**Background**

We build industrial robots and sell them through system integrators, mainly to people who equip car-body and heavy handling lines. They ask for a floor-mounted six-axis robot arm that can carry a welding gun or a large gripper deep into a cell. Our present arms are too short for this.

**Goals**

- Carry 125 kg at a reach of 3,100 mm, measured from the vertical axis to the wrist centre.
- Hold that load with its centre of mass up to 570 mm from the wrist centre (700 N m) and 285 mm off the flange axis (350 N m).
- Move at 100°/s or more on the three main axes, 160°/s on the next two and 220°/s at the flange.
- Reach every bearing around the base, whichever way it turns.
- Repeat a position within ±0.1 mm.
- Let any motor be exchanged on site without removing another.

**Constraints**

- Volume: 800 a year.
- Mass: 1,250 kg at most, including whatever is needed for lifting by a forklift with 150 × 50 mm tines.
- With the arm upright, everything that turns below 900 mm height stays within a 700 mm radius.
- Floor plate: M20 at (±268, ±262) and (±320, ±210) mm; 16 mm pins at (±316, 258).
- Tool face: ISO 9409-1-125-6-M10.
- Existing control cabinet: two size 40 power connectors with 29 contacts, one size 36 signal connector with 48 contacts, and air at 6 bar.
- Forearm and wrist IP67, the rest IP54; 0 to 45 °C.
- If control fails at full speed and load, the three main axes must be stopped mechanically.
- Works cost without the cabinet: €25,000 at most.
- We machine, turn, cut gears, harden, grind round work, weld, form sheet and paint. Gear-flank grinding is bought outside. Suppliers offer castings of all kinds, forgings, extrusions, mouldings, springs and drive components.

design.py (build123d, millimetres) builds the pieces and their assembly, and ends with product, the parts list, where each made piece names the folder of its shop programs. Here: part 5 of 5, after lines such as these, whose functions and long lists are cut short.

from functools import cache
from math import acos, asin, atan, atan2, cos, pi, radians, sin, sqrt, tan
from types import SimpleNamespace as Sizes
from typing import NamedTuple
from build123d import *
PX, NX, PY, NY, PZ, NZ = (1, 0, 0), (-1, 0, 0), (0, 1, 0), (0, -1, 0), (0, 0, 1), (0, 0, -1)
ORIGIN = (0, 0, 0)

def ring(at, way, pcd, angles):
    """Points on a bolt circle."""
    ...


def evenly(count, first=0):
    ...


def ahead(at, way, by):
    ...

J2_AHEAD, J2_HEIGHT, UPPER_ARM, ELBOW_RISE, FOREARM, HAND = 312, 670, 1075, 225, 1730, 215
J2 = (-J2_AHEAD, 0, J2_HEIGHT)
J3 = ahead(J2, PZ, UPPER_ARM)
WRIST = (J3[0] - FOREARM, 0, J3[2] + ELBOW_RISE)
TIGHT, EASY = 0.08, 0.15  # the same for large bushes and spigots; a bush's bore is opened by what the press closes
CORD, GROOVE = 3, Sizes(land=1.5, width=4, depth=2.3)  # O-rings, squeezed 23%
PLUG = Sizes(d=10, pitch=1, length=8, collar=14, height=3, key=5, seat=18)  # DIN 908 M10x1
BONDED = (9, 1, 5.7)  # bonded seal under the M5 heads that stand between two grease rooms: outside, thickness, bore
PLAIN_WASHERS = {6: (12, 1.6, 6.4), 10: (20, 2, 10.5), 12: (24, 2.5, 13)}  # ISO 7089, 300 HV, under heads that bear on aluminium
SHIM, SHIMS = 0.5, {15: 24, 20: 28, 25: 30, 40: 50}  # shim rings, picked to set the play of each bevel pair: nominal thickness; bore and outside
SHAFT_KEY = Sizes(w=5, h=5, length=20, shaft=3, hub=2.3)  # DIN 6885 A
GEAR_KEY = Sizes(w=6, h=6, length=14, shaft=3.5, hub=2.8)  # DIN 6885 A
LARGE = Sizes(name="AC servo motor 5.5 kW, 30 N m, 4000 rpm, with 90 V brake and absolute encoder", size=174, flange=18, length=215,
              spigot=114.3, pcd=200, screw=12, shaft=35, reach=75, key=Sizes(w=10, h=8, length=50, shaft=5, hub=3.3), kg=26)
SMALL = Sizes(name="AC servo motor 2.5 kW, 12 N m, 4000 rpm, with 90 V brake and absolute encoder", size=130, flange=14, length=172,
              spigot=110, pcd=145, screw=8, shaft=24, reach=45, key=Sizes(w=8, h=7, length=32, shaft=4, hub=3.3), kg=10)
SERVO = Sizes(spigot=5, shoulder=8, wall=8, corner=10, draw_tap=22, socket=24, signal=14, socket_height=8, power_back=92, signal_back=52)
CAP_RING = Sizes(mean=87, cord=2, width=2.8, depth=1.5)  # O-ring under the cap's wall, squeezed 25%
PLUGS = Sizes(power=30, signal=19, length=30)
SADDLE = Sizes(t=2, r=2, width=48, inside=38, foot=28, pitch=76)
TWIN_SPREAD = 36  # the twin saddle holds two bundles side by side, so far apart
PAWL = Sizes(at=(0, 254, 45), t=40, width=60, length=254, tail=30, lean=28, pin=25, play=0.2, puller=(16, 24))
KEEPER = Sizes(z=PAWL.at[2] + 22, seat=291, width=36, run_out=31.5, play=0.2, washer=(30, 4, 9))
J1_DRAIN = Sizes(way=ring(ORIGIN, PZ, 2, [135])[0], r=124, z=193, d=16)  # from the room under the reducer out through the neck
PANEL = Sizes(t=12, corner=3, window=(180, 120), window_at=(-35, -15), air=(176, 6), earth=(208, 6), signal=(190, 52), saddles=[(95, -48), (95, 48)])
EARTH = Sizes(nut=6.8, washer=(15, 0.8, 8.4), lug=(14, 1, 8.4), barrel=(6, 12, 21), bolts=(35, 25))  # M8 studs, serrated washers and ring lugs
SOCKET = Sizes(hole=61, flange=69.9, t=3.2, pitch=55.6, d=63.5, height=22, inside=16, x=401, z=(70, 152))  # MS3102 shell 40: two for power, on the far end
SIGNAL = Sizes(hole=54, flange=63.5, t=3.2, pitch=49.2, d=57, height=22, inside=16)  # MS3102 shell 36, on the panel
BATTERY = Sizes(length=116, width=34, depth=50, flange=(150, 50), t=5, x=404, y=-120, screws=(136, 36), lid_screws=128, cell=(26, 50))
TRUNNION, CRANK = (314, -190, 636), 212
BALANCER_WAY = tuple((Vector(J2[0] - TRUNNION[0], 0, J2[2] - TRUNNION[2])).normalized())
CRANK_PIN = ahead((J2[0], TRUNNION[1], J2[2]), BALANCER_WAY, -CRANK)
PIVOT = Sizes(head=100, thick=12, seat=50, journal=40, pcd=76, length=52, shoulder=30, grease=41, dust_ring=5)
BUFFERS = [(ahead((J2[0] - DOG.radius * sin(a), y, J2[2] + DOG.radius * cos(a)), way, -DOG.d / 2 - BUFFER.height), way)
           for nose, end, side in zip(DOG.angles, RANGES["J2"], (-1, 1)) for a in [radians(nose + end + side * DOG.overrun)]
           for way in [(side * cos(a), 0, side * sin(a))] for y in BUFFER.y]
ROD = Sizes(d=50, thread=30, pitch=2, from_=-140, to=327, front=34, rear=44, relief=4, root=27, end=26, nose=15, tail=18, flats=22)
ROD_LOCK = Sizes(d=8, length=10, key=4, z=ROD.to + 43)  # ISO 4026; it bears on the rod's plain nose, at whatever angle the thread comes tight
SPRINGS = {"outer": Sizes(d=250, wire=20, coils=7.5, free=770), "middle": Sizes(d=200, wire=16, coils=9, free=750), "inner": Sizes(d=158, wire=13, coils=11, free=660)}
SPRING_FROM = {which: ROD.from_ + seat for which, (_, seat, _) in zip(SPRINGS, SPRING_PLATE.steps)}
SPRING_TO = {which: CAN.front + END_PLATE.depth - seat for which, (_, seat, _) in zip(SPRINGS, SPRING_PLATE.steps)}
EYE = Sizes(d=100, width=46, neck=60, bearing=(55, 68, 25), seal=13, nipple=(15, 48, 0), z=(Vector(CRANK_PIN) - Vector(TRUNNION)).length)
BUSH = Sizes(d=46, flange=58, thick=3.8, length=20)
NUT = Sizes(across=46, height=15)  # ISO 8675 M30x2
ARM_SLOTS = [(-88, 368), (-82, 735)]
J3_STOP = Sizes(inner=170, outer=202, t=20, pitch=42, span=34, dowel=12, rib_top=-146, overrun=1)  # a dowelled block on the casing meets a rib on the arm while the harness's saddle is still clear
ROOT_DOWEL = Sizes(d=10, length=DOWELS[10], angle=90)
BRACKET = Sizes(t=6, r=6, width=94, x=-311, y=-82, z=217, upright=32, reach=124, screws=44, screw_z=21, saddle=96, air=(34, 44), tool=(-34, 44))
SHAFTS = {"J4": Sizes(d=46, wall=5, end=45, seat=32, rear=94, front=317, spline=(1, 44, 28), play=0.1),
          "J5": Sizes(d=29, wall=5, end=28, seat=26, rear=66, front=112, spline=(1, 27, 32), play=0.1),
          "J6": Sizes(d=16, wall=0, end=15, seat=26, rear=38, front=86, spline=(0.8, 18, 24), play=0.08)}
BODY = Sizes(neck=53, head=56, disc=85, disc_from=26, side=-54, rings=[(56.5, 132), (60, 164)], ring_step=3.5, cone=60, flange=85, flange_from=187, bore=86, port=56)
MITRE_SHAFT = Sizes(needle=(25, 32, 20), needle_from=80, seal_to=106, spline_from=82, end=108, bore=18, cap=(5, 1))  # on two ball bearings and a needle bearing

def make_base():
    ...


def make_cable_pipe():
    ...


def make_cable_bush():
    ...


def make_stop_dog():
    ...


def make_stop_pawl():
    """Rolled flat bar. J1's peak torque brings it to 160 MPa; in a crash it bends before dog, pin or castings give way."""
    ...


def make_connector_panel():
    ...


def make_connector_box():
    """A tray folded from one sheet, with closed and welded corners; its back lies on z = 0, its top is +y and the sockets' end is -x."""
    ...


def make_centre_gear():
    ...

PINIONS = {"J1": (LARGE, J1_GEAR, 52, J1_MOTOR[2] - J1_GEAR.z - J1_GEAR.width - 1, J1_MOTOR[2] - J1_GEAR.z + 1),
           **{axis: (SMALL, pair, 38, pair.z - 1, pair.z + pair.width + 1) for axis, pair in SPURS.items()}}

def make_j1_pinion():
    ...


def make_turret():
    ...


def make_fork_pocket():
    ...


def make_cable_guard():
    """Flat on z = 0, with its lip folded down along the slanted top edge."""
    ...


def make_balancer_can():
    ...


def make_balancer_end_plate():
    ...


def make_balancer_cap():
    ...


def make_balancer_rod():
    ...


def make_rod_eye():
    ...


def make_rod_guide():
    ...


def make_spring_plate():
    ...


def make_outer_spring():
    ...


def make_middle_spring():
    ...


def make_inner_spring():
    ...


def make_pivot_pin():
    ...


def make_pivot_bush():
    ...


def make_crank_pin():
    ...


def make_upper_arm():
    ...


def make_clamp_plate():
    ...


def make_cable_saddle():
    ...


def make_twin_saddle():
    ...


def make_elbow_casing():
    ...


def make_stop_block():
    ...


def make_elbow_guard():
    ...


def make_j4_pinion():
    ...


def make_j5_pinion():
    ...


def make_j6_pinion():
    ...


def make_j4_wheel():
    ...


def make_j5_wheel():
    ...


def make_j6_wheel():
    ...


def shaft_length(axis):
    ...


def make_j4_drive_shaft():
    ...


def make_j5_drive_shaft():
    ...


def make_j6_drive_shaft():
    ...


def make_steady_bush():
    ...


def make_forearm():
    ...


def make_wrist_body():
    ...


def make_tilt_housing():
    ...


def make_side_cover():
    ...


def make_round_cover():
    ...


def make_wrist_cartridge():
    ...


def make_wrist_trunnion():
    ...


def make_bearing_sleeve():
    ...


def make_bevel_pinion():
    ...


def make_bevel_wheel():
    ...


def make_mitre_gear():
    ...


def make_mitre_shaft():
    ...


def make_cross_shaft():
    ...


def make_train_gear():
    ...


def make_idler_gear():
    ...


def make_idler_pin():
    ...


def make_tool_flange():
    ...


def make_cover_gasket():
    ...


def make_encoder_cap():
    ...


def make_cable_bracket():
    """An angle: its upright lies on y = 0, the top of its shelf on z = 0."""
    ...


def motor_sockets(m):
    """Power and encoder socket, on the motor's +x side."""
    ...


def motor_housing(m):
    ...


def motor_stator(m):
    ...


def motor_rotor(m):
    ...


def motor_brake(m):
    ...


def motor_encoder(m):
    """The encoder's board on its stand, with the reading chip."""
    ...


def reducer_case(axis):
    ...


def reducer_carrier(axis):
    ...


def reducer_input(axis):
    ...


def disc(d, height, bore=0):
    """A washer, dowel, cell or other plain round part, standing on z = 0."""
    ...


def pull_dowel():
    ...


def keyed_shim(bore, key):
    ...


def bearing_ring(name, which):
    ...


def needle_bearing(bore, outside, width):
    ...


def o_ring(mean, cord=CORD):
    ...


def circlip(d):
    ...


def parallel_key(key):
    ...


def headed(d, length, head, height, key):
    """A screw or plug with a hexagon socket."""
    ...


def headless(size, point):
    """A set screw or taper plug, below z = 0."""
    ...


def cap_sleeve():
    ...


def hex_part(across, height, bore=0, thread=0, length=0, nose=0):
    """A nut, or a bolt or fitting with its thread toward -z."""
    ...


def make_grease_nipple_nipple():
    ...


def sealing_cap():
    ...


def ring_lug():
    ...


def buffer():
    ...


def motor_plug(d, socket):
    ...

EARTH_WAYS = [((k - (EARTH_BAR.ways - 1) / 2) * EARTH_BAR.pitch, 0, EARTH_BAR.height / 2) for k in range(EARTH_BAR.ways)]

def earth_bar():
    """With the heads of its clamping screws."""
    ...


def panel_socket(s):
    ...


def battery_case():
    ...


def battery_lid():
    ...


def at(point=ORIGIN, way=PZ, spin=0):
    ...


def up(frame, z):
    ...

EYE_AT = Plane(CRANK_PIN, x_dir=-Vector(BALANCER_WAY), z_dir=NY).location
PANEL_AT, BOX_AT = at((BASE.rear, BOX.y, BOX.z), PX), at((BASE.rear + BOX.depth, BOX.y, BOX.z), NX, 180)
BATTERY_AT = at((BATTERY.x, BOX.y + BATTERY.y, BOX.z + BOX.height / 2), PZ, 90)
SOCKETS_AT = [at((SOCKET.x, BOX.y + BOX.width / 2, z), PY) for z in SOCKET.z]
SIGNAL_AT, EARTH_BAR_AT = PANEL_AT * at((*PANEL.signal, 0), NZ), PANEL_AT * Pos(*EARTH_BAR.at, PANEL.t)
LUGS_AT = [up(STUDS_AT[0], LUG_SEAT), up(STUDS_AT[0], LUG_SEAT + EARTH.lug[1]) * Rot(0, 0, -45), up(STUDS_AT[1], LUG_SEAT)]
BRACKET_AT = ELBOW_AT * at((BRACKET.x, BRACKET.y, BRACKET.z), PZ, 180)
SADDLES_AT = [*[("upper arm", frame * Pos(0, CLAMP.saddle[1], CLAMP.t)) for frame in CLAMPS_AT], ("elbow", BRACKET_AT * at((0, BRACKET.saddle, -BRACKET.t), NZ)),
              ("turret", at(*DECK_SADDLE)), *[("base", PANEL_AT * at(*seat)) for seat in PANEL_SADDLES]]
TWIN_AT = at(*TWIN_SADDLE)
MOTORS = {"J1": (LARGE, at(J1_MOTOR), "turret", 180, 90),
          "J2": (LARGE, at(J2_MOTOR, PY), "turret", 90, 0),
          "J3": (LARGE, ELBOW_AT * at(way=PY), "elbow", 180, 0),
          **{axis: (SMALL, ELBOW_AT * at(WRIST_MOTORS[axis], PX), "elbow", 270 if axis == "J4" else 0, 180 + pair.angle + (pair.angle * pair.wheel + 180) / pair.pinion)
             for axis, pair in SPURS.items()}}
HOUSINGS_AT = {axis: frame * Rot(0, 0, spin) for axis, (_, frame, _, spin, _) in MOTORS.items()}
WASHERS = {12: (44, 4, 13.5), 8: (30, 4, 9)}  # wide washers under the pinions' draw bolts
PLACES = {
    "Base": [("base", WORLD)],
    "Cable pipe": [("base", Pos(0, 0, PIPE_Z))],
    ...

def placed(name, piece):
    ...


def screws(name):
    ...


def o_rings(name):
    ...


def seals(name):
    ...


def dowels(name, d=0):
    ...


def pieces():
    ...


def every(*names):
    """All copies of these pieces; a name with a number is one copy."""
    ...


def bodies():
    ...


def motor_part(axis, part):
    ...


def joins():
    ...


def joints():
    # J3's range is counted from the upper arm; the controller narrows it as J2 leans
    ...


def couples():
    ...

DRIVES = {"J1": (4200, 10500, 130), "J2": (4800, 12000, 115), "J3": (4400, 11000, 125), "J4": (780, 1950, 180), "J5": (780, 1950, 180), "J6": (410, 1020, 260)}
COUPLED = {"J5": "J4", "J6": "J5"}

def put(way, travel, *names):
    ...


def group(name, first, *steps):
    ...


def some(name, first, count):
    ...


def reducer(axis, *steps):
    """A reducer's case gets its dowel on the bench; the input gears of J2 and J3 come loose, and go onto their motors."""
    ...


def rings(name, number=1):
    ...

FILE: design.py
def fit_motor(axis):
    """A motor gets its cap and pinion on the bench, and is then bolted on and plugged in."""
    out, k = MOTORS[axis][1].z_axis.direction, list(MOTORS).index(axis)
    side, bolts = HOUSINGS_AT[axis].x_axis.direction, motor_part(axis, "motor bolt")[:-2]
    gear = [f"{axis} pinion", motor_part(axis, "washer")] if axis in PINIONS else [f"{axis} reducer input"]
    travel = 120 if axis in PINIONS else 250
    return [group(f"{axis} cap", [f"Encoder cap-{k + 1}"], put(out, 30, *some("Encoder cap sleeve", 4 * k + 1, 4)), put(-out, 10, f"Encoder cap O ring-{k + 1}")),
            group(f"{axis} drive", [motor_part(axis, f"motor {part}") for part in ("housing", "stator", "rotor", "brake", "encoder")],
                  put(out, 30, f"@{axis} cap"), put(out, 20, *some("Encoder cap screw", 4 * k + 1, 4)), put(-out, 90, motor_part(axis, "motor O ring")),
                  *[put(-out, travel, name) for name in (*gear, f"{axis} draw bolt")]),
            put(out, travel, f"@{axis} drive"), put(out, 50, *some(bolts, 4 * (k % 3) + 1, 4)), put(side, 12, f"Power plug-{k + 1}", f"Encoder plug-{k + 1}")]


def cross_unit(name, housing, k, *seal):
    """The first bearing is pressed into its housing, and then onto the shaft with a sleeve on its inner ring."""
    return [group(f"{name} housing", [housing], put(PY, 20, *rings("6004", 2 * k - 1))),
            group(name, [f"Cross shaft-{k}"], put(NY, 80, f"Shim 20-{2 * k - 1}"), put(NY, 80, f"@{name} housing"), *seal, put(NY, 40, *rings("6004", 2 * k)),
                  put(PX, 10, f"Gear key-{k}"), put(NY, 30, f"Train gear-{k}"), put(NY, 10, f"Shim 20-{2 * k}"), put(NY, 10, f"Small circlip-{k}"))]


def shaft_unit(axis, *steps):
    """A drive shaft gets its wheel and bearings under the press. The wheel is warmed to 80 C to take the next shaft's bearing, so that no press force passes through balls."""
    return group(f"{axis} shaft", [f"{axis} drive shaft"], put(PY, 10, f"Shaft key-{list(SHAFTS).index(axis) + 1}"), put(PX, 40, f"{axis} wheel"), *steps)


def order():
    fore, aft, top, along = Vector(BALANCER_WAY), -Vector(BALANCER_WAY), EYE_AT.y_axis.direction, shaft_length("J6") + 20
    return [
        {"put": ["Base-1"]}, put(NZ, 30, "Cable bush-2"), put(PZ, 20, "Cable pipe"), put(PLACES["Stop pawl"][0][1].y_axis.direction, 160, "Stop pawl"), put(PY, 90, "Pawl pin"),
        put(PY, 20, "Keeper washer"), put(PY, 25, "Keeper screw"), put(PZ, 20, "J1 carrier dowel"),
        put(J1_DRAIN.way, 15, "Taper plug-10"), reducer("J1"), put(PZ, 200, "J1 carrier O ring"), put(PZ, 200, "@J1 unit"), put(PZ, 130, "J1 carrier bolt"),
        put(PZ, 70, "Centre gear"), put(PZ, 40, "Centre gear screw"), put(PZ, 90, "J1 case O ring"),
        group("turret", ["Turret"], put(NZ, 80, "Lip seal-1"), put(NZ, 80, "Stop dog"), put(PZ, 15, "Grease plug-1", "Taper plug-1"), put(PY, 15, *some("Grease plug", 2, 2)),
              *[put(way, 20, f"Stop buffer-{k}") for k, (_, way) in enumerate(BUFFERS, 1)]),
        put(PZ, 100, "@turret"), put(PZ, 130, "J1 case bolt"), {"put": ["Cable bush-1"], "path": [(0, 0, 30), (0, -140, 0), (0, 0, 500)]},
        put(PZ, 50, "Cable saddle-4"), put(PZ, 90, *some("Saddle screw", 7, 2)), put(PY, 50, "Twin saddle"), put(PY, 15, *some("Saddle screw", 13, 2)),
        *fit_motor("J1"),
        reducer("J2"), put(NY, 20, "J2 case O ring"), put(NY, 130, "@J2 unit"), put(NY, 60, "J2 case bolt"), put(NY, 20, "J2 carrier O ring"),
        group("upper arm", ["Upper arm"], put(PY, 20, "J2 carrier dowel", "J3 carrier dowel")),
        put(NY, 230, "@upper arm"), put(NY, 80, "J2 carrier bolt"), put(NY, 15, "Taper plug-11"), *fit_motor("J2"),
        group("rod eye", ["Rod eye"], put(NY, 50, "Needle bearing"), put(NY, 10, "Eye seal-1"), put(PY, 10, "Eye seal-2"), put(top, 15, "Grease nipple-1")),
        # The eye is tightened to 300 N m against the rod's flats, 55 kN of preload, with thread locker, and its set screw after it. A press holds the springs while the nut goes on;
        # a jack through the rear opening then brings the eye to the crank pin
        group("balancer", ["Balancer end plate"], put(fore, 110, "Rod guide"), put(fore, 10, "Rod wiper"), put(top, 10, "Grease nipple-2"), put(fore, 540, "Balancer rod"),
              put(fore, 60, "@rod eye"), put(NY, 15, "Eye set screw"),
              *[put(aft, 490, f"{which.title()} spring") for which in reversed(SPRINGS)], put(aft, 90, "Spring plate"), put(aft, 45, "Rod nut"), put(aft, 490, "Balancer can"),
              put(fore, 70, "End plate bolt"), put(NY, 25, "Pivot bush-1"), put(PY, 25, "Pivot bush-2"), put(NY, 10, "Pivot O ring-1"), put(PY, 10, "Pivot O ring-2")),
        put(PZ, 350, "@balancer"), put(NY, 60, "Pivot pin-1"), put(PY, 85, "Pivot pin-2"), put(NY, 35, *some("Pivot screw", 1, 4), "Grease nipple-3"),
        put(PY, 50, *some("Pivot screw", 5, 4), "Grease nipple-4"),
        put(NY, 100, "Crank pin"), put(NY, 140, "Crank bolt"), put(aft, 20, "Balancer cap"), put(aft, 25, "Balancer cap screw"),
        reducer("J3", put(NY, 15, "Taper plug-12")),
        # The stop block is bolted on first; its two dowel holes are then reamed through block and casing together
        group("elbow", ["Elbow casing"], put(NY, 30, "Stop block"), put(NY, 50, "Stop bolt"), put(NY, 50, "Stop dowel"), put(NY, 30, "J3 case O ring"), put(NY, 150, "@J3 unit"), put(NY, 50, "J3 case bolt"),
              put(NY, 20, "J3 carrier O ring"), put(PY, 30, *some("Grease plug", 4, 2)), put(PX, 15, "Grease plug-6"), put(PZ, 15, "Taper plug-2"), put(NX, 20, "Forearm dowel")),
        put(PY, 130, "@elbow"), put(NY, 60, "J3 carrier bolt"), *fit_motor("J3"),
        shaft_unit("J6", put(PX, 10, *rings("6805", 1)), put(NX, along, *rings("6805", 2)), put(NX, along, "Steady bush")),
        shaft_unit("J5", put(PX, 20, "J5 wheel seal"), put(NX, along, *rings("6808")), put(PX, along, "@J6 shaft")),
        shaft_unit("J4", put(PX, 20, "J4 wheel seal"), put(NX, along, *rings("6812")), put(PX, along, "@J5 shaft")),
        group("forearm", ["Forearm"], put(PX, 30, "Forearm seal-1"), put(NX, 60, "Forearm seal-2"), put(PX, 20, "Forearm O ring"), put(PY, 15, "Taper plug-5"), put(NZ, 15, "Taper plug-6"),
              put(PX, along, "@J4 shaft")),
        put(NX, 100, "@forearm"), *[put(NX, 55, copy) for copy in every("Forearm washer", "Forearm bolt")],
        reducer("J4"), put(NX, 280, "J4 case O ring"), put(NX, 310, "@J4 unit"), put(NX, 60, "J4 case bolt"), put(NX, 210, "J4 carrier O ring"),
        group("mitre shaft", ["Mitre shaft"], put(NX, 10, "Sealing cap"), put(PX, 90, "Shim 25"), put(PX, 90, *rings("6805", 4)), put(PX, 90, *rings("6805", 3))),
        group("cartridge", ["Wrist cartridge"], put(NX, 20, *rings("6908", 1))),
        group("wrist input", ["Bevel pinion"], put(NX, 90, "Mitre seal"), put(NX, 90, "Mitre needle bearing"), put(PX, 100, "Shim 40-1"),
              put(PX, 100, "@cartridge"), put(PX, 120, *rings("6908", 2)), put(PX, 110, "Shim 40-2"), put(PX, 110, "Large circlip"), put(PX, 100, "Pinion seal"),
              put(NX, 90, "@mitre shaft")),
        group("wrist body", ["Wrist body"], put(PX, 20, "J4 carrier dowel"), put(PX, 210, "@wrist input"), put(PX, 30, "Cartridge screw"), put(NZ, 15, "Taper plug-3")),
        put(NX, 220, "@wrist body"), *[put(NX, 50, copy) for copy in every("Wrist washer", "J4 carrier bolt")],
        *cross_unit("outer cross", "Bearing sleeve", 2), *cross_unit("inner cross", "Wrist trunnion", 1, put(PY, 35, "Trunnion O ring")),
        reducer("J6", put(PX, 35, "Shim 15"), put(PX, 35, "Mitre gear"), put(NX, 15, "Taper plug-13"), put(PX, 25, "J6 case O ring"), put(PY, 15, "Taper plug-9")),
        group("hand", ["Tilt housing"], put(NZ, 15, "Taper plug-4"), put(NY, 30, "Support seal"), put(NY, 20, *rings("6816")), put(NY, 80, "@outer cross"), put(NX, 40, "@J6 unit"), put(NX, 60, "J6 case bolt")),
        put(NX, 220, "@hand"), put(NY, 80, "@inner cross"), put(NY, 50, "Trunnion seal"), put(NY, 50, "Trunnion screw"),
        reducer("J5", put(NY, 20, "J5 carrier dowel"), put(NY, 30, "Shim 20-5"), put(NY, 30, "Bevel wheel"), put(NY, 30, "J5 carrier O ring"), put(NY, 70, "J5 case O ring")),
        put(PY, 90, "@J5 unit"), put(PY, 90, "J5 carrier bolt"), put(PY, 30, "Round cover O ring"), put(PY, 30, "Round cover"), put(PY, 45, "Cover washer"), put(PY, 45, "J5 case bolt"),
        put(PY, 15, "Grease plug-7"),
        group("idler", ["Idler gear"], put(NY, 20, *rings("6004", 5)), put(PY, 25, "Idler pin"), put(NY, 10, "Small circlip-3")),
        put(NY, 30, "@idler"), put(NY, 40, "Idler screw"), put(NY, 30, "Cover gasket"), put(NY, 30, "Side cover"), put(NY, 45, "Side cover screw"), put(NZ, 15, *some("Taper plug", 7, 2)),
        group("tool flange", ["Tool flange"], put(PX, 20, "J6 carrier dowel")), put(NX, 15, "J6 carrier O ring"), put(NX, 15, "@tool flange"), put(NX, 40, "Tool flange screw"),
        *fit_motor("J6"), *fit_motor("J5"), *fit_motor("J4"),
        put(NY, 20, "Clamp plate"), put(NY, 25, "Clamp screw"), put(NY, 50, *some("Cable saddle", 1, 2)), put(NY, 15, *some("Saddle screw", 1, 4)),
        put(NY, 20, "Cable bracket"), put(NY, 20, "Bracket screw"), put(NZ, 50, "Cable saddle-3"), put(NZ, 15, *some("Saddle screw", 5, 2)),
        put(PZ, 25, "Air fitting-2", "Tool socket"), put(NY, 60, "Cable guard"), put(NY, 20, *some("Guard screw", 1, 2)),
        put(PY, 20, "Elbow guard"), put(PY, 25, *some("Guard screw", 3, 2)),
        group("panel", ["Connector panel"], put(NX, 40, "Air fitting-1", "Earth bolt", "Signal socket"), put(NX, 20, "Socket screw"),
              *[put(PX, 30, copy) for copy in ("Serrated washer-1", "Earth nut-1", "Earth lug-1", "Earth lug-2", "Earth nut-3", "Earth bar", "Earth bar screw")]),
        put(PX, 40, "@panel"), put(PX, 35, "Panel screw"), put(PX, 50, *some("Cable saddle", 5, 2)), put(PX, 15, *some("Saddle screw", 9, 4)),
        group("box", ["Connector box"], put(PY, 30, "Power socket", "Box earth bolt"), put(PY, 15, *some("Tapping screw", 1, 8)),
              *[put(NY, 30, copy) for copy in ("Serrated washer-2", "Earth nut-2", "Earth lug-3", "Earth nut-4")], put(PZ, 60, "Battery case"), put(PZ, 15, *some("Tapping screw", 9, 4))),
        put(PX, 70, "@box"), put(PZ, 15, *some("Box screw", 1, 3)), put(PY, 15, *some("Box screw", 4, 2)),
        put(PZ, 60, "Cell"), put(PZ, 10, "Battery lid"), put(PZ, 15, "Battery lid screw"),
        put(NY, 20, *some("Fork pocket", 1, 2)), put(NY, 30, *some("Pocket bolt", 1, 6)), put(PY, 20, *some("Fork pocket", 3, 2)), put(PY, 30, *some("Pocket bolt", 7, 6)),
    ]


# ======== Harness ========

# Supply, from the cabinet, which has the fuses, through the three sockets; its stop circuit drops motor power and the brake rail together:
#   motor power   three-phase PWM to 400 V from the six-axis amplifier; J1 to J3 18 A (45 A peak) on 6 mm2, J4 to J6 8 A (20 A peak) on 1.5 mm2
#   brakes        90 V DC, 0.5 A each, from the stop board's brake output; two cores in each motor's power cable
#   lower socket  21 of 29 pins: J3's phases and earth on the four of 80 A, the phases of J4 to J6 on the nine of 46 A, eight brake cores on 13 A
#   upper socket  11 of 29 pins, keyed differently: earth on 80 A, the phases of J1 and J2 on six of 46 A, four brake cores on 13 A
#   encoders      5 V, 0.3 A each, and serial data to the axis card; one encoder cable to each motor
#   back-up       6 V from the four cells to the signal socket, and on in the encoder cables
#   earth         from the earth pin of each power socket to the earth bar; from there to each motor by a core that leaves its power cable behind the socket,
#                 to the panel's stud, and on to the box's stud
#   tool          24 V, 2 A and six signals from the signal socket, and air at 6 bar from the panel, to the bracket at the forearm's root
BEND, WIDE_BEND, SLEEVE_D, LANE = 46, 120, SADDLE.inside + 2, 12.5  # three diameters of the thickest lead, and of the sleeve
# The leads that pass J1 are of torsion grade. They hang loose and greased from the twin saddle down through the pipe, and bend away just over the floor
# floor, bend: the trunk's height in the base, and its radius up to the axis; trunk, spur: where each bundle lies in the pipe; lean: between these heights both move over to the cheek's back
# over: the width of the trunk's turn above the saddle; lay: the turn of its lanes in the base
TWIST = Sizes(floor=28, bend=79, trunk=(-7, -11), spur=(7, 12), lean=(400, 570), over=100, lay=127)
TORSION_GRADE = "of torsion grade, PUR, 360 degrees a metre each way"
WIRES = {"large": 15, "small": 10, "encoder": 6, "air": 8, "tool": 6, "large earth": 4, "small earth": 3}
# The earth bar's ways, after the one to the stud: for each power socket its earth pin, then the cores of its motors
EARTH_CORES = [(0, "large"), (0, "large"), (0, "small"), (0, "small"), (0, "small"), (1, "large"), (1, "large"), (1, "large")]
# Corners of the loop at J3, from that axis: 724 of sleeve between the saddles, whose mouths are never more than 520 apart
J3_LOOP = [(-88, -302, -32), (5, -490, 57), (-126, -436, 213), (BRACKET.x, -260, BRACKET.z - BRACKET.t - SADDLE.inside / 2)]


def run(corners, lane=(0, 0, 0), bend=BEND):
    """Points and headings along rounded corners (body, x, y, z, and a radius if not `bend`); a cable keeps its lane beside that line."""
    points, lane, out = [Vector(c[1:4]) for c in corners], Vector(lane), []
    ways = [(b - a).normalized() for a, b in zip(points, points[1:])]
    for k, (corner, point) in enumerate(zip(corners, points)):
        before, after = ways[max(k - 1, 0)], ways[min(k, len(ways) - 1)]
        turn = before.get_angle(after)
        reach = (*corner, bend)[4] * tan(radians(turn) / 2)
        out.append([corner[0], tuple(point - before * reach + lane), tuple(before)])
        if turn > 0.01:
            lane = lane.rotate(Axis(ORIGIN, before.cross(after)), turn)
            out.append([corner[0], tuple(point + after * reach + lane), tuple(after)])
    return out

def cables():
    low, high, last, near, first, second = [(frame * Pos(0, 0, SADDLE.inside / 2)).position for _, frame in SADDLES_AT]
    hung, far = [(TWIN_AT * Pos(s * TWIN_SPREAD / 2, 0, SADDLE.inside / 2)).position for s in (-1, 1)]
    (x0, z0), (x1, z1) = [(J2[0] + x, J2[2] + z) for x, z in ARM_SLOTS]
    inside, before, beyond, drop = low.Y + 103, 14, 59, last.Y + 26 + WIDE_BEND
    crown = hung.Z + 26 + BEND

    def up_j1(lane, top):
        """Corners from the base's floor up to the twin saddle; the two bundles bend about one centre."""
        inward = lane[0] - TWIST.trunk[0]
        return [("base", 130, lane[1], TWIST.floor + inward), ("base", *lane, TWIST.floor + inward, TWIST.bend - inward),
                ("turret", *lane, TWIST.lean[0], WIDE_BEND), ("turret", top.X, top.Y, TWIST.lean[1], WIDE_BEND)]

    # Past the twin saddle the trunk is at rest: it turns back down behind the cheek, and goes through the arch to the deck's saddle
    loose = [("base", first.X, first.Y + 26, first.Z), ("base", first.X, 20, first.Z), ("base", 300, TWIST.trunk[1], first.Z), *up_j1(TWIST.trunk, hung),
             ("turret", hung.X, hung.Y, crown), ("turret", hung.X - TWIST.over, hung.Y, crown), ("turret", near.X, hung.Y, near.Z), ("turret", near.X, near.Y - 34, near.Z, WIDE_BEND)]
    # From the deck on the leads lie in a sleeve: a loop at J2, through the upper arm by its two slots, and a loop at J3
    sleeved = [(body, *point, WIDE_BEND) for body, *point in (
        ("turret", near.X, -335, 430), ("turret", -315, -335, 430), ("upper arm", low.X, low.Y, 740), ("upper arm", low.X, low.Y, low.Z + 44),
        ("upper arm", x0 + 7, low.Y, z0 - before), ("upper arm", x0 - 10, inside, z0 + beyond), ("upper arm", x1, inside, z1 - beyond), ("upper arm", x1, high.Y, z1 + before),
        ("upper arm", high.X, high.Y, high.Z - 40), *[(body, *(Vector(J3) + corner)) for body, corner in zip(("upper arm", "upper arm", "elbow", "elbow"), J3_LOOP)],
        ("elbow", last.X, drop, last.Z), ("elbow", last.X + 15, drop, last.Z - 130))]
    trunk = [*loose, *sleeved, ("elbow", last.X + 21, drop, last.Z - 182), ("elbow", last.X + 21, 20, last.Z - 182)]
    spur = [(*corner, BEND + 8) for corner in (
        ("base", second.X, second.Y + 26, second.Z), ("base", second.X, 50, second.Z), ("base", second.X, -45, 112), ("base", 240, TWIST.spur[1], 112), *up_j1(TWIST.spur, far),
        ("turret", far.X, far.Y, crown + 8), ("turret", far.X - 62, far.Y + 44, crown + 8), ("turret", -76, far.Y + 44, crown), ("turret", -98, far.Y + 64, crown - 14))]
    branches = {"J1": [(-170, 174, 700)], "J2": [(-200, 208, 700), (-200, 213, 495)], "J3": [(-602, 110, 1756)],
                "J4": [(-602, 96, 1756), (-450, 22, 1634), (-200, 22, 1634), (-196, -20, 1820), (-220, -66, 1876)],
                "J5": [(-602, 200, 1756), (-450, 232, 2020)], "J6": [(-602, 180, 1756), (-450, 226, 1890)],
                "air": [(-602, 90, 1756), (-657, 70, 1862), (-657, -60, 1862)], "tool": [(-602, 90, 1756), (-589, 70, 1866), (-589, -60, 1866)]}

    def lead(name, d, start, way, lane, end, beside=ORIGIN):
        """From start along a bundle, then by its own branch to the frame `end`, against its z."""
        main, body = run(way, lane), way[-1][0]
        branch = run([(body, *main[-1][1]), *[(body, *(Vector(p) + beside)) for p in branches[name]], (body, *up(end, BEND + 4).position), (body, *end.position)], bend=max(3.1 * d, 30))
        return {"d": d, "finish": "black rubber", "bought": f"{'air hose' if name == 'air' else 'robot cable'} {TORSION_GRADE}", "through": [*start, *main, *branch[1:]]}

    def motor_lead(axis, k, way, lane):
        motor = MOTORS[axis][0]
        d = WIRES["encoder" if k else "large" if motor is LARGE else "small"]
        start = signal[way is spur] if k else [power[way is spur]]
        return lead(axis, d, start, way, lane, up(HOUSINGS_AT[axis] * at(motor_sockets(motor)[k], PX), PLUGS.length), (0, 0, 14 * k))

    def earth_core(k, socket, size):
        x, y, z = ahead(ahead(power[socket][1], PX, 18 + 6 * socket), PZ, 4.5 * (k - 6 * socket))
        way = earth_ways[k + 1]
        return wire(WIRES[f"{size} earth"], "green", (x, y, z), (x, way.Y, z), (x, way.Y, way.Z + 18), ahead(way, PZ, 18), way)

    earth_ways = [(EARTH_BAR_AT * Pos(way)).position for way in EARTH_WAYS[::-1]]
    power = [["base", tuple(up(frame, -SOCKET.inside).position), NY] for frame in SOCKETS_AT]
    pins, air = up(SIGNAL_AT, -SIGNAL.inside).position, (PANEL_AT * Pos(*PANEL.air, PANEL.t)).position
    signal = [[["base", tuple(pins), PX], ["base", tuple(pins + Vector(22, 0, 0) + Vector(way) * 22), way]] for way in ((0, -0.6, -0.8), NY)]
    lug = lambda k, by: (LUGS_AT[k] * Pos(EARTH.barrel[2] + by, 0, EARTH.barrel[0] / 2)).position
    wire = lambda d, colour, *points: {"d": d, "finish": f"{colour} plastic", "through": run([("base", *p) for p in points], bend=3.1 * d)}
    lanes = ring(ORIGIN, PY, 2 * LANE, evenly(9, TWIST.lay))
    hose = run([("base", *air), ("base", first.X + 16, air.Y, air.Z), *[("base", first.X + lanes[0][0] + 3, air.Y - y, first.Z + lanes[0][2]) for y in (0, 30)]], bend=25)
    return [motor_lead("J3", 0, trunk, ORIGIN), motor_lead("J3", 1, trunk, lanes[1]),
            *[motor_lead(axis, k, trunk, lanes[n]) for axis, pair in zip(SHAFTS, ((2, 3), (5, 4), (7, 6))) for k, n in enumerate(pair)],
            *[motor_lead(axis, k, spur, (-10, 0, side * 4) if k else (0, 0, side * 7.5)) for axis, side in (("J1", 1), ("J2", -1)) for k in (0, 1)],
            lead("air", WIRES["air"], hose, trunk, lanes[0], BRACKET_AT * at((*BRACKET.air, -PANEL.t), NZ)),
            lead("tool", WIRES["tool"], signal[0], trunk, lanes[8], BRACKET_AT * at((*BRACKET.tool, -8), NZ)),
            wire(3, "red", *[up(BATTERY_AT, -BATTERY.depth - z).position for z in (0, 16)], (425, 0, 140), (425, pins.Y, pins.Z), pins),
            *[earth_core(k, *core) for k, core in enumerate(EARTH_CORES)],
            wire(WIRES["large earth"], "green", earth_ways[0], ahead(earth_ways[0], PZ, 20), lug(0, 20), lug(0, 0)),
            wire(WIRES["large earth"], "green", lug(1, 0), lug(1, 20), (388, 222, 48), lug(2, 14), lug(2, 0)),
            {"d": SLEEVE_D, "finish": "#8d8d90 plastic", "through": run([("turret", near.X, near.Y + 24, near.Z), loose[-1], *sleeved])},
            *[{"d": SLEEVE_D, "finish": "#8d8d90 plastic", "through": [[body, ahead(middle, way, by), way] for by in (-26, 26)]}
              for body, middle, way in (("base", first, NY), ("base", second, NY), ("turret", hung, PZ), ("turret", far, PZ))]]


if __name__ == "__main__":
    assembly = Compound(children=[
        *placed("Base", make_base()),  # Base
        *placed("Cable pipe", make_cable_pipe()),  # Cable pipe
        *placed("Cable bush", make_cable_bush()),  # Cable bush
        *placed("Stop pawl", make_stop_pawl()),  # Stop pawl
        *placed("Stop dog", make_stop_dog()),  # Stop dog
        *placed("Connector panel", make_connector_panel()),  # Connector panel
        *placed("Connector box", make_connector_box()),  # Connector box
        *placed("Centre gear", make_centre_gear()),  # Centre gear
        *placed("J1 pinion", make_j1_pinion()),  # J1 pinion
        *placed("Turret", make_turret()),  # Turret
        *placed("Fork pocket", make_fork_pocket()),  # Fork pocket
        *placed("Cable guard", make_cable_guard()),  # Cable guard
        *placed("Pivot pin", make_pivot_pin()),  # Pivot pin
        *placed("Balancer can", make_balancer_can()),  # Balancer can
        *placed("Balancer end plate", make_balancer_end_plate()),  # Balancer end plate
        *placed("Balancer cap", make_balancer_cap()),  # Balancer cap
        *placed("Rod guide", make_rod_guide()),  # Rod guide
        *placed("Pivot bush", make_pivot_bush()),  # Pivot bush
        *placed("Outer spring", make_outer_spring()),  # Outer spring
        *placed("Middle spring", make_middle_spring()),  # Middle spring
        *placed("Inner spring", make_inner_spring()),  # Inner spring
        *placed("Balancer rod", make_balancer_rod()),  # Balancer rod
        *placed("Spring plate", make_spring_plate()),  # Spring plate
        *placed("Rod eye", make_rod_eye()),  # Rod eye
        *placed("Upper arm", make_upper_arm()),  # Upper arm
        *placed("Crank pin", make_crank_pin()),  # Crank pin
        *placed("Clamp plate", make_clamp_plate()),  # Clamp plate
        *placed("Cable saddle", make_cable_saddle()),  # Cable saddle
        *placed("Twin saddle", make_twin_saddle()),  # Twin saddle
        *placed("Elbow casing", make_elbow_casing()),  # Elbow casing
        *placed("Stop block", make_stop_block()),  # Stop block
        *placed("Elbow guard", make_elbow_guard()),  # Elbow guard
        *placed("Forearm", make_forearm()),  # Forearm
        *placed("Cable bracket", make_cable_bracket()),  # Cable bracket
        *placed("J4 pinion", make_j4_pinion()),  # J4 pinion
        *placed("J5 pinion", make_j5_pinion()),  # J5 pinion
        *placed("J6 pinion", make_j6_pinion()),  # J6 pinion
        *placed("J4 wheel", make_j4_wheel()),  # J4 wheel
        *placed("J5 wheel", make_j5_wheel()),  # J5 wheel
        *placed("J6 wheel", make_j6_wheel()),  # J6 wheel
        *placed("J4 drive shaft", make_j4_drive_shaft()),  # J4 drive shaft
        *placed("J5 drive shaft", make_j5_drive_shaft()),  # J5 drive shaft
        *placed("J6 drive shaft", make_j6_drive_shaft()),  # J6 drive shaft
        *placed("Steady bush", make_steady_bush()),  # Steady bush
        *placed("Wrist body", make_wrist_body()),  # Wrist body
        *placed("Wrist cartridge", make_wrist_cartridge()),  # Wrist cartridge
        *placed("Wrist trunnion", make_wrist_trunnion()),  # Wrist trunnion
        *placed("Bevel pinion", make_bevel_pinion()),  # Bevel pinion
        *placed("Bevel wheel", make_bevel_wheel()),  # Bevel wheel
        *placed("Mitre gear", make_mitre_gear()),  # Mitre gear
        *placed("Mitre shaft", make_mitre_shaft()),  # Mitre shaft
        *placed("Cross shaft", make_cross_shaft()),  # Cross shaft
        *placed("Train gear", make_train_gear()),  # Train gear
        *placed("Tilt housing", make_tilt_housing()),  # Tilt housing
        *placed("Bearing sleeve", make_bearing_sleeve()),  # Bearing sleeve
        *placed("Idler pin", make_idler_pin()),  # Idler pin
        *placed("Idler gear", make_idler_gear()),  # Idler gear
        *placed("Cover gasket", make_cover_gasket()),  # Cover gasket
        *placed("Side cover", make_side_cover()),  # Side cover
        *placed("Round cover", make_round_cover()),  # Round cover
        *placed("Tool flange", make_tool_flange()),  # Tool flange
        *placed("Encoder cap", make_encoder_cap()),  # Encoder cap
        *placed("J1 reducer case", reducer_case("J1")),  # J1 reducer case
        *placed("J1 reducer carrier", reducer_carrier("J1")),  # J1 reducer carrier
        *placed("J1 reducer input", reducer_input("J1")),  # J1 reducer input
        *placed("J2 reducer case", reducer_case("J2")),  # J2 reducer case
        *placed("J2 reducer carrier", reducer_carrier("J2")),  # J2 reducer carrier
        *placed("J2 reducer input", reducer_input("J2")),  # J2 reducer input
        *placed("J3 reducer case", reducer_case("J3")),  # J3 reducer case
        *placed("J3 reducer carrier", reducer_carrier("J3")),  # J3 reducer carrier
        *placed("J3 reducer input", reducer_input("J3")),  # J3 reducer input
        *placed("J4 reducer case", reducer_case("J4")),  # J4 reducer case
        *placed("J4 reducer carrier", reducer_carrier("J4")),  # J4 reducer carrier
        *placed("J4 reducer input", reducer_input("J4")),  # J4 reducer input
        *placed("J5 reducer case", reducer_case("J5")),  # J5 reducer case
        *placed("J5 reducer carrier", reducer_carrier("J5")),  # J5 reducer carrier
        *placed("J5 reducer input", reducer_input("J5")),  # J5 reducer input
        *placed("J6 reducer case", reducer_case("J6")),  # J6 reducer case
        *placed("J6 reducer carrier", reducer_carrier("J6")),  # J6 reducer carrier
        *placed("J6 reducer input", reducer_input("J6")),  # J6 reducer input
        *placed("J3 reducer cap", disc(90, 2)),  # J3 reducer cap
        *placed("Large motor housing", motor_housing(LARGE)),  # Large motor housing
        *placed("Large motor stator", motor_stator(LARGE)),  # Large motor stator
        *placed("Large motor rotor", motor_rotor(LARGE)),  # Large motor rotor
        *placed("Large motor brake", motor_brake(LARGE)),  # Large motor brake
        *placed("Large motor encoder", motor_encoder(LARGE)),  # Large motor encoder
        *placed("Large washer", disc(*WASHERS[LARGE.screw])),  # Large washer
        *placed("Small motor housing", motor_housing(SMALL)),  # Small motor housing
        *placed("Small motor stator", motor_stator(SMALL)),  # Small motor stator
        *placed("Small motor rotor", motor_rotor(SMALL)),  # Small motor rotor
        *placed("Small motor brake", motor_brake(SMALL)),  # Small motor brake
        *placed("Small motor encoder", motor_encoder(SMALL)),  # Small motor encoder
        *placed("Small washer", disc(*WASHERS[SMALL.screw])),  # Small washer
        *placed("Bearing 6004 outer ring", bearing_ring("6004", "outer")),  # Bearing 6004 outer ring
        *placed("Bearing 6004 inner ring", bearing_ring("6004", "inner")),  # Bearing 6004 inner ring
        *placed("Bearing 6805 outer ring", bearing_ring("6805", "outer")),  # Bearing 6805 outer ring
        *placed("Bearing 6805 inner ring", bearing_ring("6805", "inner")),  # Bearing 6805 inner ring
        *placed("Bearing 6808 outer ring", bearing_ring("6808", "outer")),  # Bearing 6808 outer ring
        *placed("Bearing 6808 inner ring", bearing_ring("6808", "inner")),  # Bearing 6808 inner ring
        *placed("Bearing 6908 outer ring", bearing_ring("6908", "outer")),  # Bearing 6908 outer ring
        *placed("Bearing 6908 inner ring", bearing_ring("6908", "inner")),  # Bearing 6908 inner ring
        *placed("Bearing 6812 outer ring", bearing_ring("6812", "outer")),  # Bearing 6812 outer ring
        *placed("Bearing 6812 inner ring", bearing_ring("6812", "inner")),  # Bearing 6812 inner ring
        *placed("Bearing 6816 outer ring", bearing_ring("6816", "outer")),  # Bearing 6816 outer ring
        *placed("Bearing 6816 inner ring", bearing_ring("6816", "inner")),  # Bearing 6816 inner ring
        *placed("Needle bearing", needle_bearing(*EYE.bearing)),  # Needle bearing
        *placed("Mitre needle bearing", needle_bearing(*MITRE_SHAFT.needle)),  # Mitre needle bearing
        *seals("Lip seal"),  # Lip seal
        *seals("Support seal"),  # Support seal
        *seals("Forearm seal"),  # Forearm seal
        *seals("J4 wheel seal"),  # J4 wheel seal
        *seals("J5 wheel seal"),  # J5 wheel seal
        *seals("Pinion seal"),  # Pinion seal
        *seals("Mitre seal"),  # Mitre seal
        *seals("Eye seal"),  # Eye seal
        *seals("Rod wiper"),  # Rod wiper
        *placed("Sealing cap", sealing_cap()),  # Sealing cap
        *placed("Shim 15", keyed_shim(15, SHAFT_KEY)),  # Shim 15
        *placed("Shim 20", keyed_shim(20, GEAR_KEY)),  # Shim 20
        *placed("Shim 25", disc(SHIMS[25], SHIM, 25 + EASY)),  # Shim 25
        *placed("Shim 40", disc(SHIMS[40], SHIM, 40 + EASY)),  # Shim 40
        *placed("Large circlip", circlip(40)),  # Large circlip
        *placed("Small circlip", circlip(20)),  # Small circlip
        *placed("Shaft key", parallel_key(SHAFT_KEY)),  # Shaft key
        *placed("Gear key", parallel_key(GEAR_KEY)),  # Gear key
        *dowels("Forearm dowel", ROOT_DOWEL.d),  # Forearm dowel
        *dowels("Stop dowel", J3_STOP.dowel),  # Stop dowel
        *placed("Pawl pin", pull_dowel()),  # Pawl pin
        *dowels("J1 case dowel"),  # J1 case dowel
        *dowels("J1 carrier dowel"),  # J1 carrier dowel
        *dowels("J2 case dowel"),  # J2 case dowel
        *dowels("J2 carrier dowel"),  # J2 carrier dowel
        *dowels("J3 case dowel"),  # J3 case dowel
        *dowels("J3 carrier dowel"),  # J3 carrier dowel
        *dowels("J4 case dowel"),  # J4 case dowel
        *dowels("J4 carrier dowel"),  # J4 carrier dowel
        *dowels("J5 case dowel"),  # J5 case dowel
        *dowels("J5 carrier dowel"),  # J5 carrier dowel
        *dowels("J6 case dowel"),  # J6 case dowel
        *dowels("J6 carrier dowel"),  # J6 carrier dowel
        *placed("Eye set screw", headless(ROD_LOCK, 1.2)),  # Eye set screw
        *placed("Grease nipple", make_grease_nipple_nipple()),  # Grease nipple
        *placed("Rod nut", hex_part(NUT.across, NUT.height, ROD.thread)),  # Rod nut
        *placed("Stop buffer", buffer()),  # Stop buffer
        *placed("Grease plug", headed(PLUG.d, PLUG.length, PLUG.collar, PLUG.height, PLUG.key)),  # Grease plug
        *placed("Taper plug", headless(PLUG, 0.5)),  # Taper plug
        *placed("Trunnion seal", disc(*BONDED)),  # Trunnion seal
        *placed("Forearm washer", disc(*PLAIN_WASHERS[12])),  # Forearm washer
        *placed("Wrist washer", disc(*PLAIN_WASHERS[10])),  # Wrist washer
        *placed("Keeper washer", disc(*KEEPER.washer)),  # Keeper washer
        *placed("Cover washer", disc(*PLAIN_WASHERS[6])),  # Cover washer
        *placed("Power plug", motor_plug(PLUGS.power, SERVO.socket)),  # Power plug
        *placed("Encoder plug", motor_plug(PLUGS.signal, SERVO.signal)),  # Encoder plug
        *placed("Power socket", panel_socket(SOCKET)),  # Power socket
        *placed("Signal socket", panel_socket(SIGNAL)),  # Signal socket
        *placed("Battery case", battery_case()),  # Battery case
        *placed("Battery lid", battery_lid()),  # Battery lid
        *placed("Cell", disc(*BATTERY.cell)),  # Cell
        *placed("Tapping screw", headed(3.9, 9.5, 7.5, 2.8, 2.5)),  # Tapping screw
        *placed("Air fitting", hex_part(17, 8, bore=6, thread=12, length=PANEL.t, nose=14)),  # Air fitting
        *placed("Earth bolt", hex_part(13, 5.3, thread=8, length=EARTH.bolts[0])),  # Earth bolt
        *placed("Box earth bolt", hex_part(13, 5.3, thread=8, length=EARTH.bolts[1])),  # Box earth bolt
        *placed("Serrated washer", disc(*EARTH.washer)),  # Serrated washer
        *placed("Earth lug", ring_lug()),  # Earth lug
        *placed("Earth bar", earth_bar()),  # Earth bar
        *placed("Earth nut", hex_part(13, EARTH.nut, bore=8)),  # Earth nut
        *placed("Tool socket", hex_part(19, 4, thread=16, length=8, nose=9)),  # Tool socket
        *o_rings("J1 case O ring"),  # J1 case O ring
        *o_rings("J2 case O ring"),  # J2 case O ring
        *o_rings("J3 case O ring"),  # J3 case O ring
        *o_rings("J4 case O ring"),  # J4 case O ring
        *o_rings("J5 case O ring"),  # J5 case O ring
        *o_rings("J6 case O ring"),  # J6 case O ring
        *o_rings("J1 carrier O ring"),  # J1 carrier O ring
        *o_rings("J2 carrier O ring"),  # J2 carrier O ring
        *o_rings("J3 carrier O ring"),  # J3 carrier O ring
        *o_rings("J4 carrier O ring"),  # J4 carrier O ring
        *o_rings("J5 carrier O ring"),  # J5 carrier O ring
        *o_rings("J6 carrier O ring"),  # J6 carrier O ring
        *o_rings("Large motor O ring"),  # Large motor O ring
        *o_rings("Small motor O ring"),  # Small motor O ring
        *o_rings("Forearm O ring"),  # Forearm O ring
        *o_rings("Round cover O ring"),  # Round cover O ring
        *placed("Trunnion O ring", o_ring(BODY.port - GROOVE.depth)),  # Trunnion O ring
        *placed("Pivot O ring", o_ring(BUSH.flange + PIVOT.dust_ring, PIVOT.dust_ring)),  # Pivot O ring
        *placed("Encoder cap O ring", o_ring(CAP_RING.mean, CAP_RING.cord)),  # Encoder cap O ring
        *placed("Encoder cap sleeve", cap_sleeve()),  # Encoder cap sleeve
        *screws("Keeper screw"),  # Keeper screw
        *screws("Panel screw"),  # Panel screw
        *screws("Box screw"),  # Box screw
        *screws("Socket screw"),  # Socket screw
        *screws("Earth bar screw"),  # Earth bar screw
        *screws("Battery lid screw"),  # Battery lid screw
        *screws("J1 carrier bolt"),  # J1 carrier bolt
        *screws("Centre gear screw"),  # Centre gear screw
        *screws("J1 case bolt"),  # J1 case bolt
        *screws("Pocket bolt"),  # Pocket bolt
        *screws("Guard screw"),  # Guard screw
        *screws("J2 case bolt"),  # J2 case bolt
        *screws("J2 carrier bolt"),  # J2 carrier bolt
        *screws("Pivot screw"),  # Pivot screw
        *screws("Crank bolt"),  # Crank bolt
        *screws("End plate bolt"),  # End plate bolt
        *screws("Balancer cap screw"),  # Balancer cap screw
        *screws("Clamp screw"),  # Clamp screw
        *screws("Saddle screw"),  # Saddle screw
        *screws("J3 carrier bolt"),  # J3 carrier bolt
        *screws("J3 case bolt"),  # J3 case bolt
        *screws("Stop bolt"),  # Stop bolt
        *screws("Forearm bolt"),  # Forearm bolt
        *screws("Bracket screw"),  # Bracket screw
        *screws("J4 case bolt"),  # J4 case bolt
        *screws("J4 carrier bolt"),  # J4 carrier bolt
        *screws("Cartridge screw"),  # Cartridge screw
        *screws("Trunnion screw"),  # Trunnion screw
        *screws("J5 carrier bolt"),  # J5 carrier bolt
        *screws("J5 case bolt"),  # J5 case bolt
        *screws("Idler screw"),  # Idler screw
        *screws("Side cover screw"),  # Side cover screw
        *screws("J6 case bolt"),  # J6 case bolt
        *screws("Tool flange screw"),  # Tool flange screw
        *screws("Large motor bolt"),  # Large motor bolt
        *screws("Small motor bolt"),  # Small motor bolt
        *screws("J1 draw bolt"),  # J1 draw bolt
        *screws("J2 draw bolt"),  # J2 draw bolt
        *screws("J3 draw bolt"),  # J3 draw bolt
        *screws("J6 draw bolt"),  # J6 draw bolt
        *screws("J5 draw bolt"),  # J5 draw bolt
        *screws("J4 draw bolt"),  # J4 draw bolt
        *screws("Encoder cap screw"),  # Encoder cap screw
    ])

    product = {
        "name": "Six-axis industrial robot, 125 kg, 3100 mm reach",
        "yearly": 800,
        "pieces": pieces(),
        "bodies": bodies(),
        "joins": joins(),
        "joints": joints(),
        "stops": [{"joint": "J1 stop", "at": angle, "between": ["Stop pawl-1", "Base-1"]} for angle in (0, 2 * PAWL.lean)],
        "followers": [{"joint": "J1 stop", "between": ["Stop pawl-1", "Stop dog-1"], "pushed": True}],
        "loops": [{"between": ["balancer rod", "upper arm"], "at": CRANK_PIN, "axis": PY}],
        "couples": couples(),
        "springs": [{"copy": f"{which.title()} spring-1", "from": ["balancer rod", ahead(TRUNNION, BALANCER_WAY, z)],
                     "to": ["balancer", ahead(TRUNNION, BALANCER_WAY, SPRING_TO[which])]} for which, z in SPRING_FROM.items()],
        "drives": [{"joint": axis, "by": [motor_part(axis, "motor stator"), motor_part(axis, "motor rotor")], "rated": rated, "peak": peak, "speed": speed, "brake": True,
                    **({"with": COUPLED[axis]} if axis in COUPLED else {})} for axis, (rated, peak, speed) in DRIVES.items()],
        "tools": [{"on": "Tool flange-1", "at": ahead(WRIST, NX, HAND), "payload_kg": 125}],
        "cables": cables(),
        "order": order(),
        "show": [{"move": {"J1": -45, "J2": 45, "J3": 10, "J5": -55}, "seconds": 1.5},
                 {"move": {"J1": 20, "J2": -25, "J3": -5, "J4": 90, "J5": 40, "J6": 180}, "seconds": 1.5},
                 {"move": {"J1": 140, "J2": 35, "J3": 20, "J4": 180, "J5": 75, "J6": -180}, "seconds": 1.8},
                 {"move": {"J1": 0, "J2": 0, "J3": 0, "J4": 0, "J5": 0, "J6": 0}, "seconds": 1.7}],
        "tolerances": {"together": [["Stop block", "Elbow casing"]]},
        "stands": False,
        "mounted": ["Base-1"],
        "spec": {"grams": 1115000 + 4 * 5000, "mates": [["Tool flange-1", "PCD 125"]],  # the robot and its four fork pockets
                 "flows": [{"of": "air", "bar": 6, "bore": 5, **{end: list(up(place, 18).position) for end, (_, place) in zip(("in", "out"), PLACES["Air fitting"])}}]},
    }
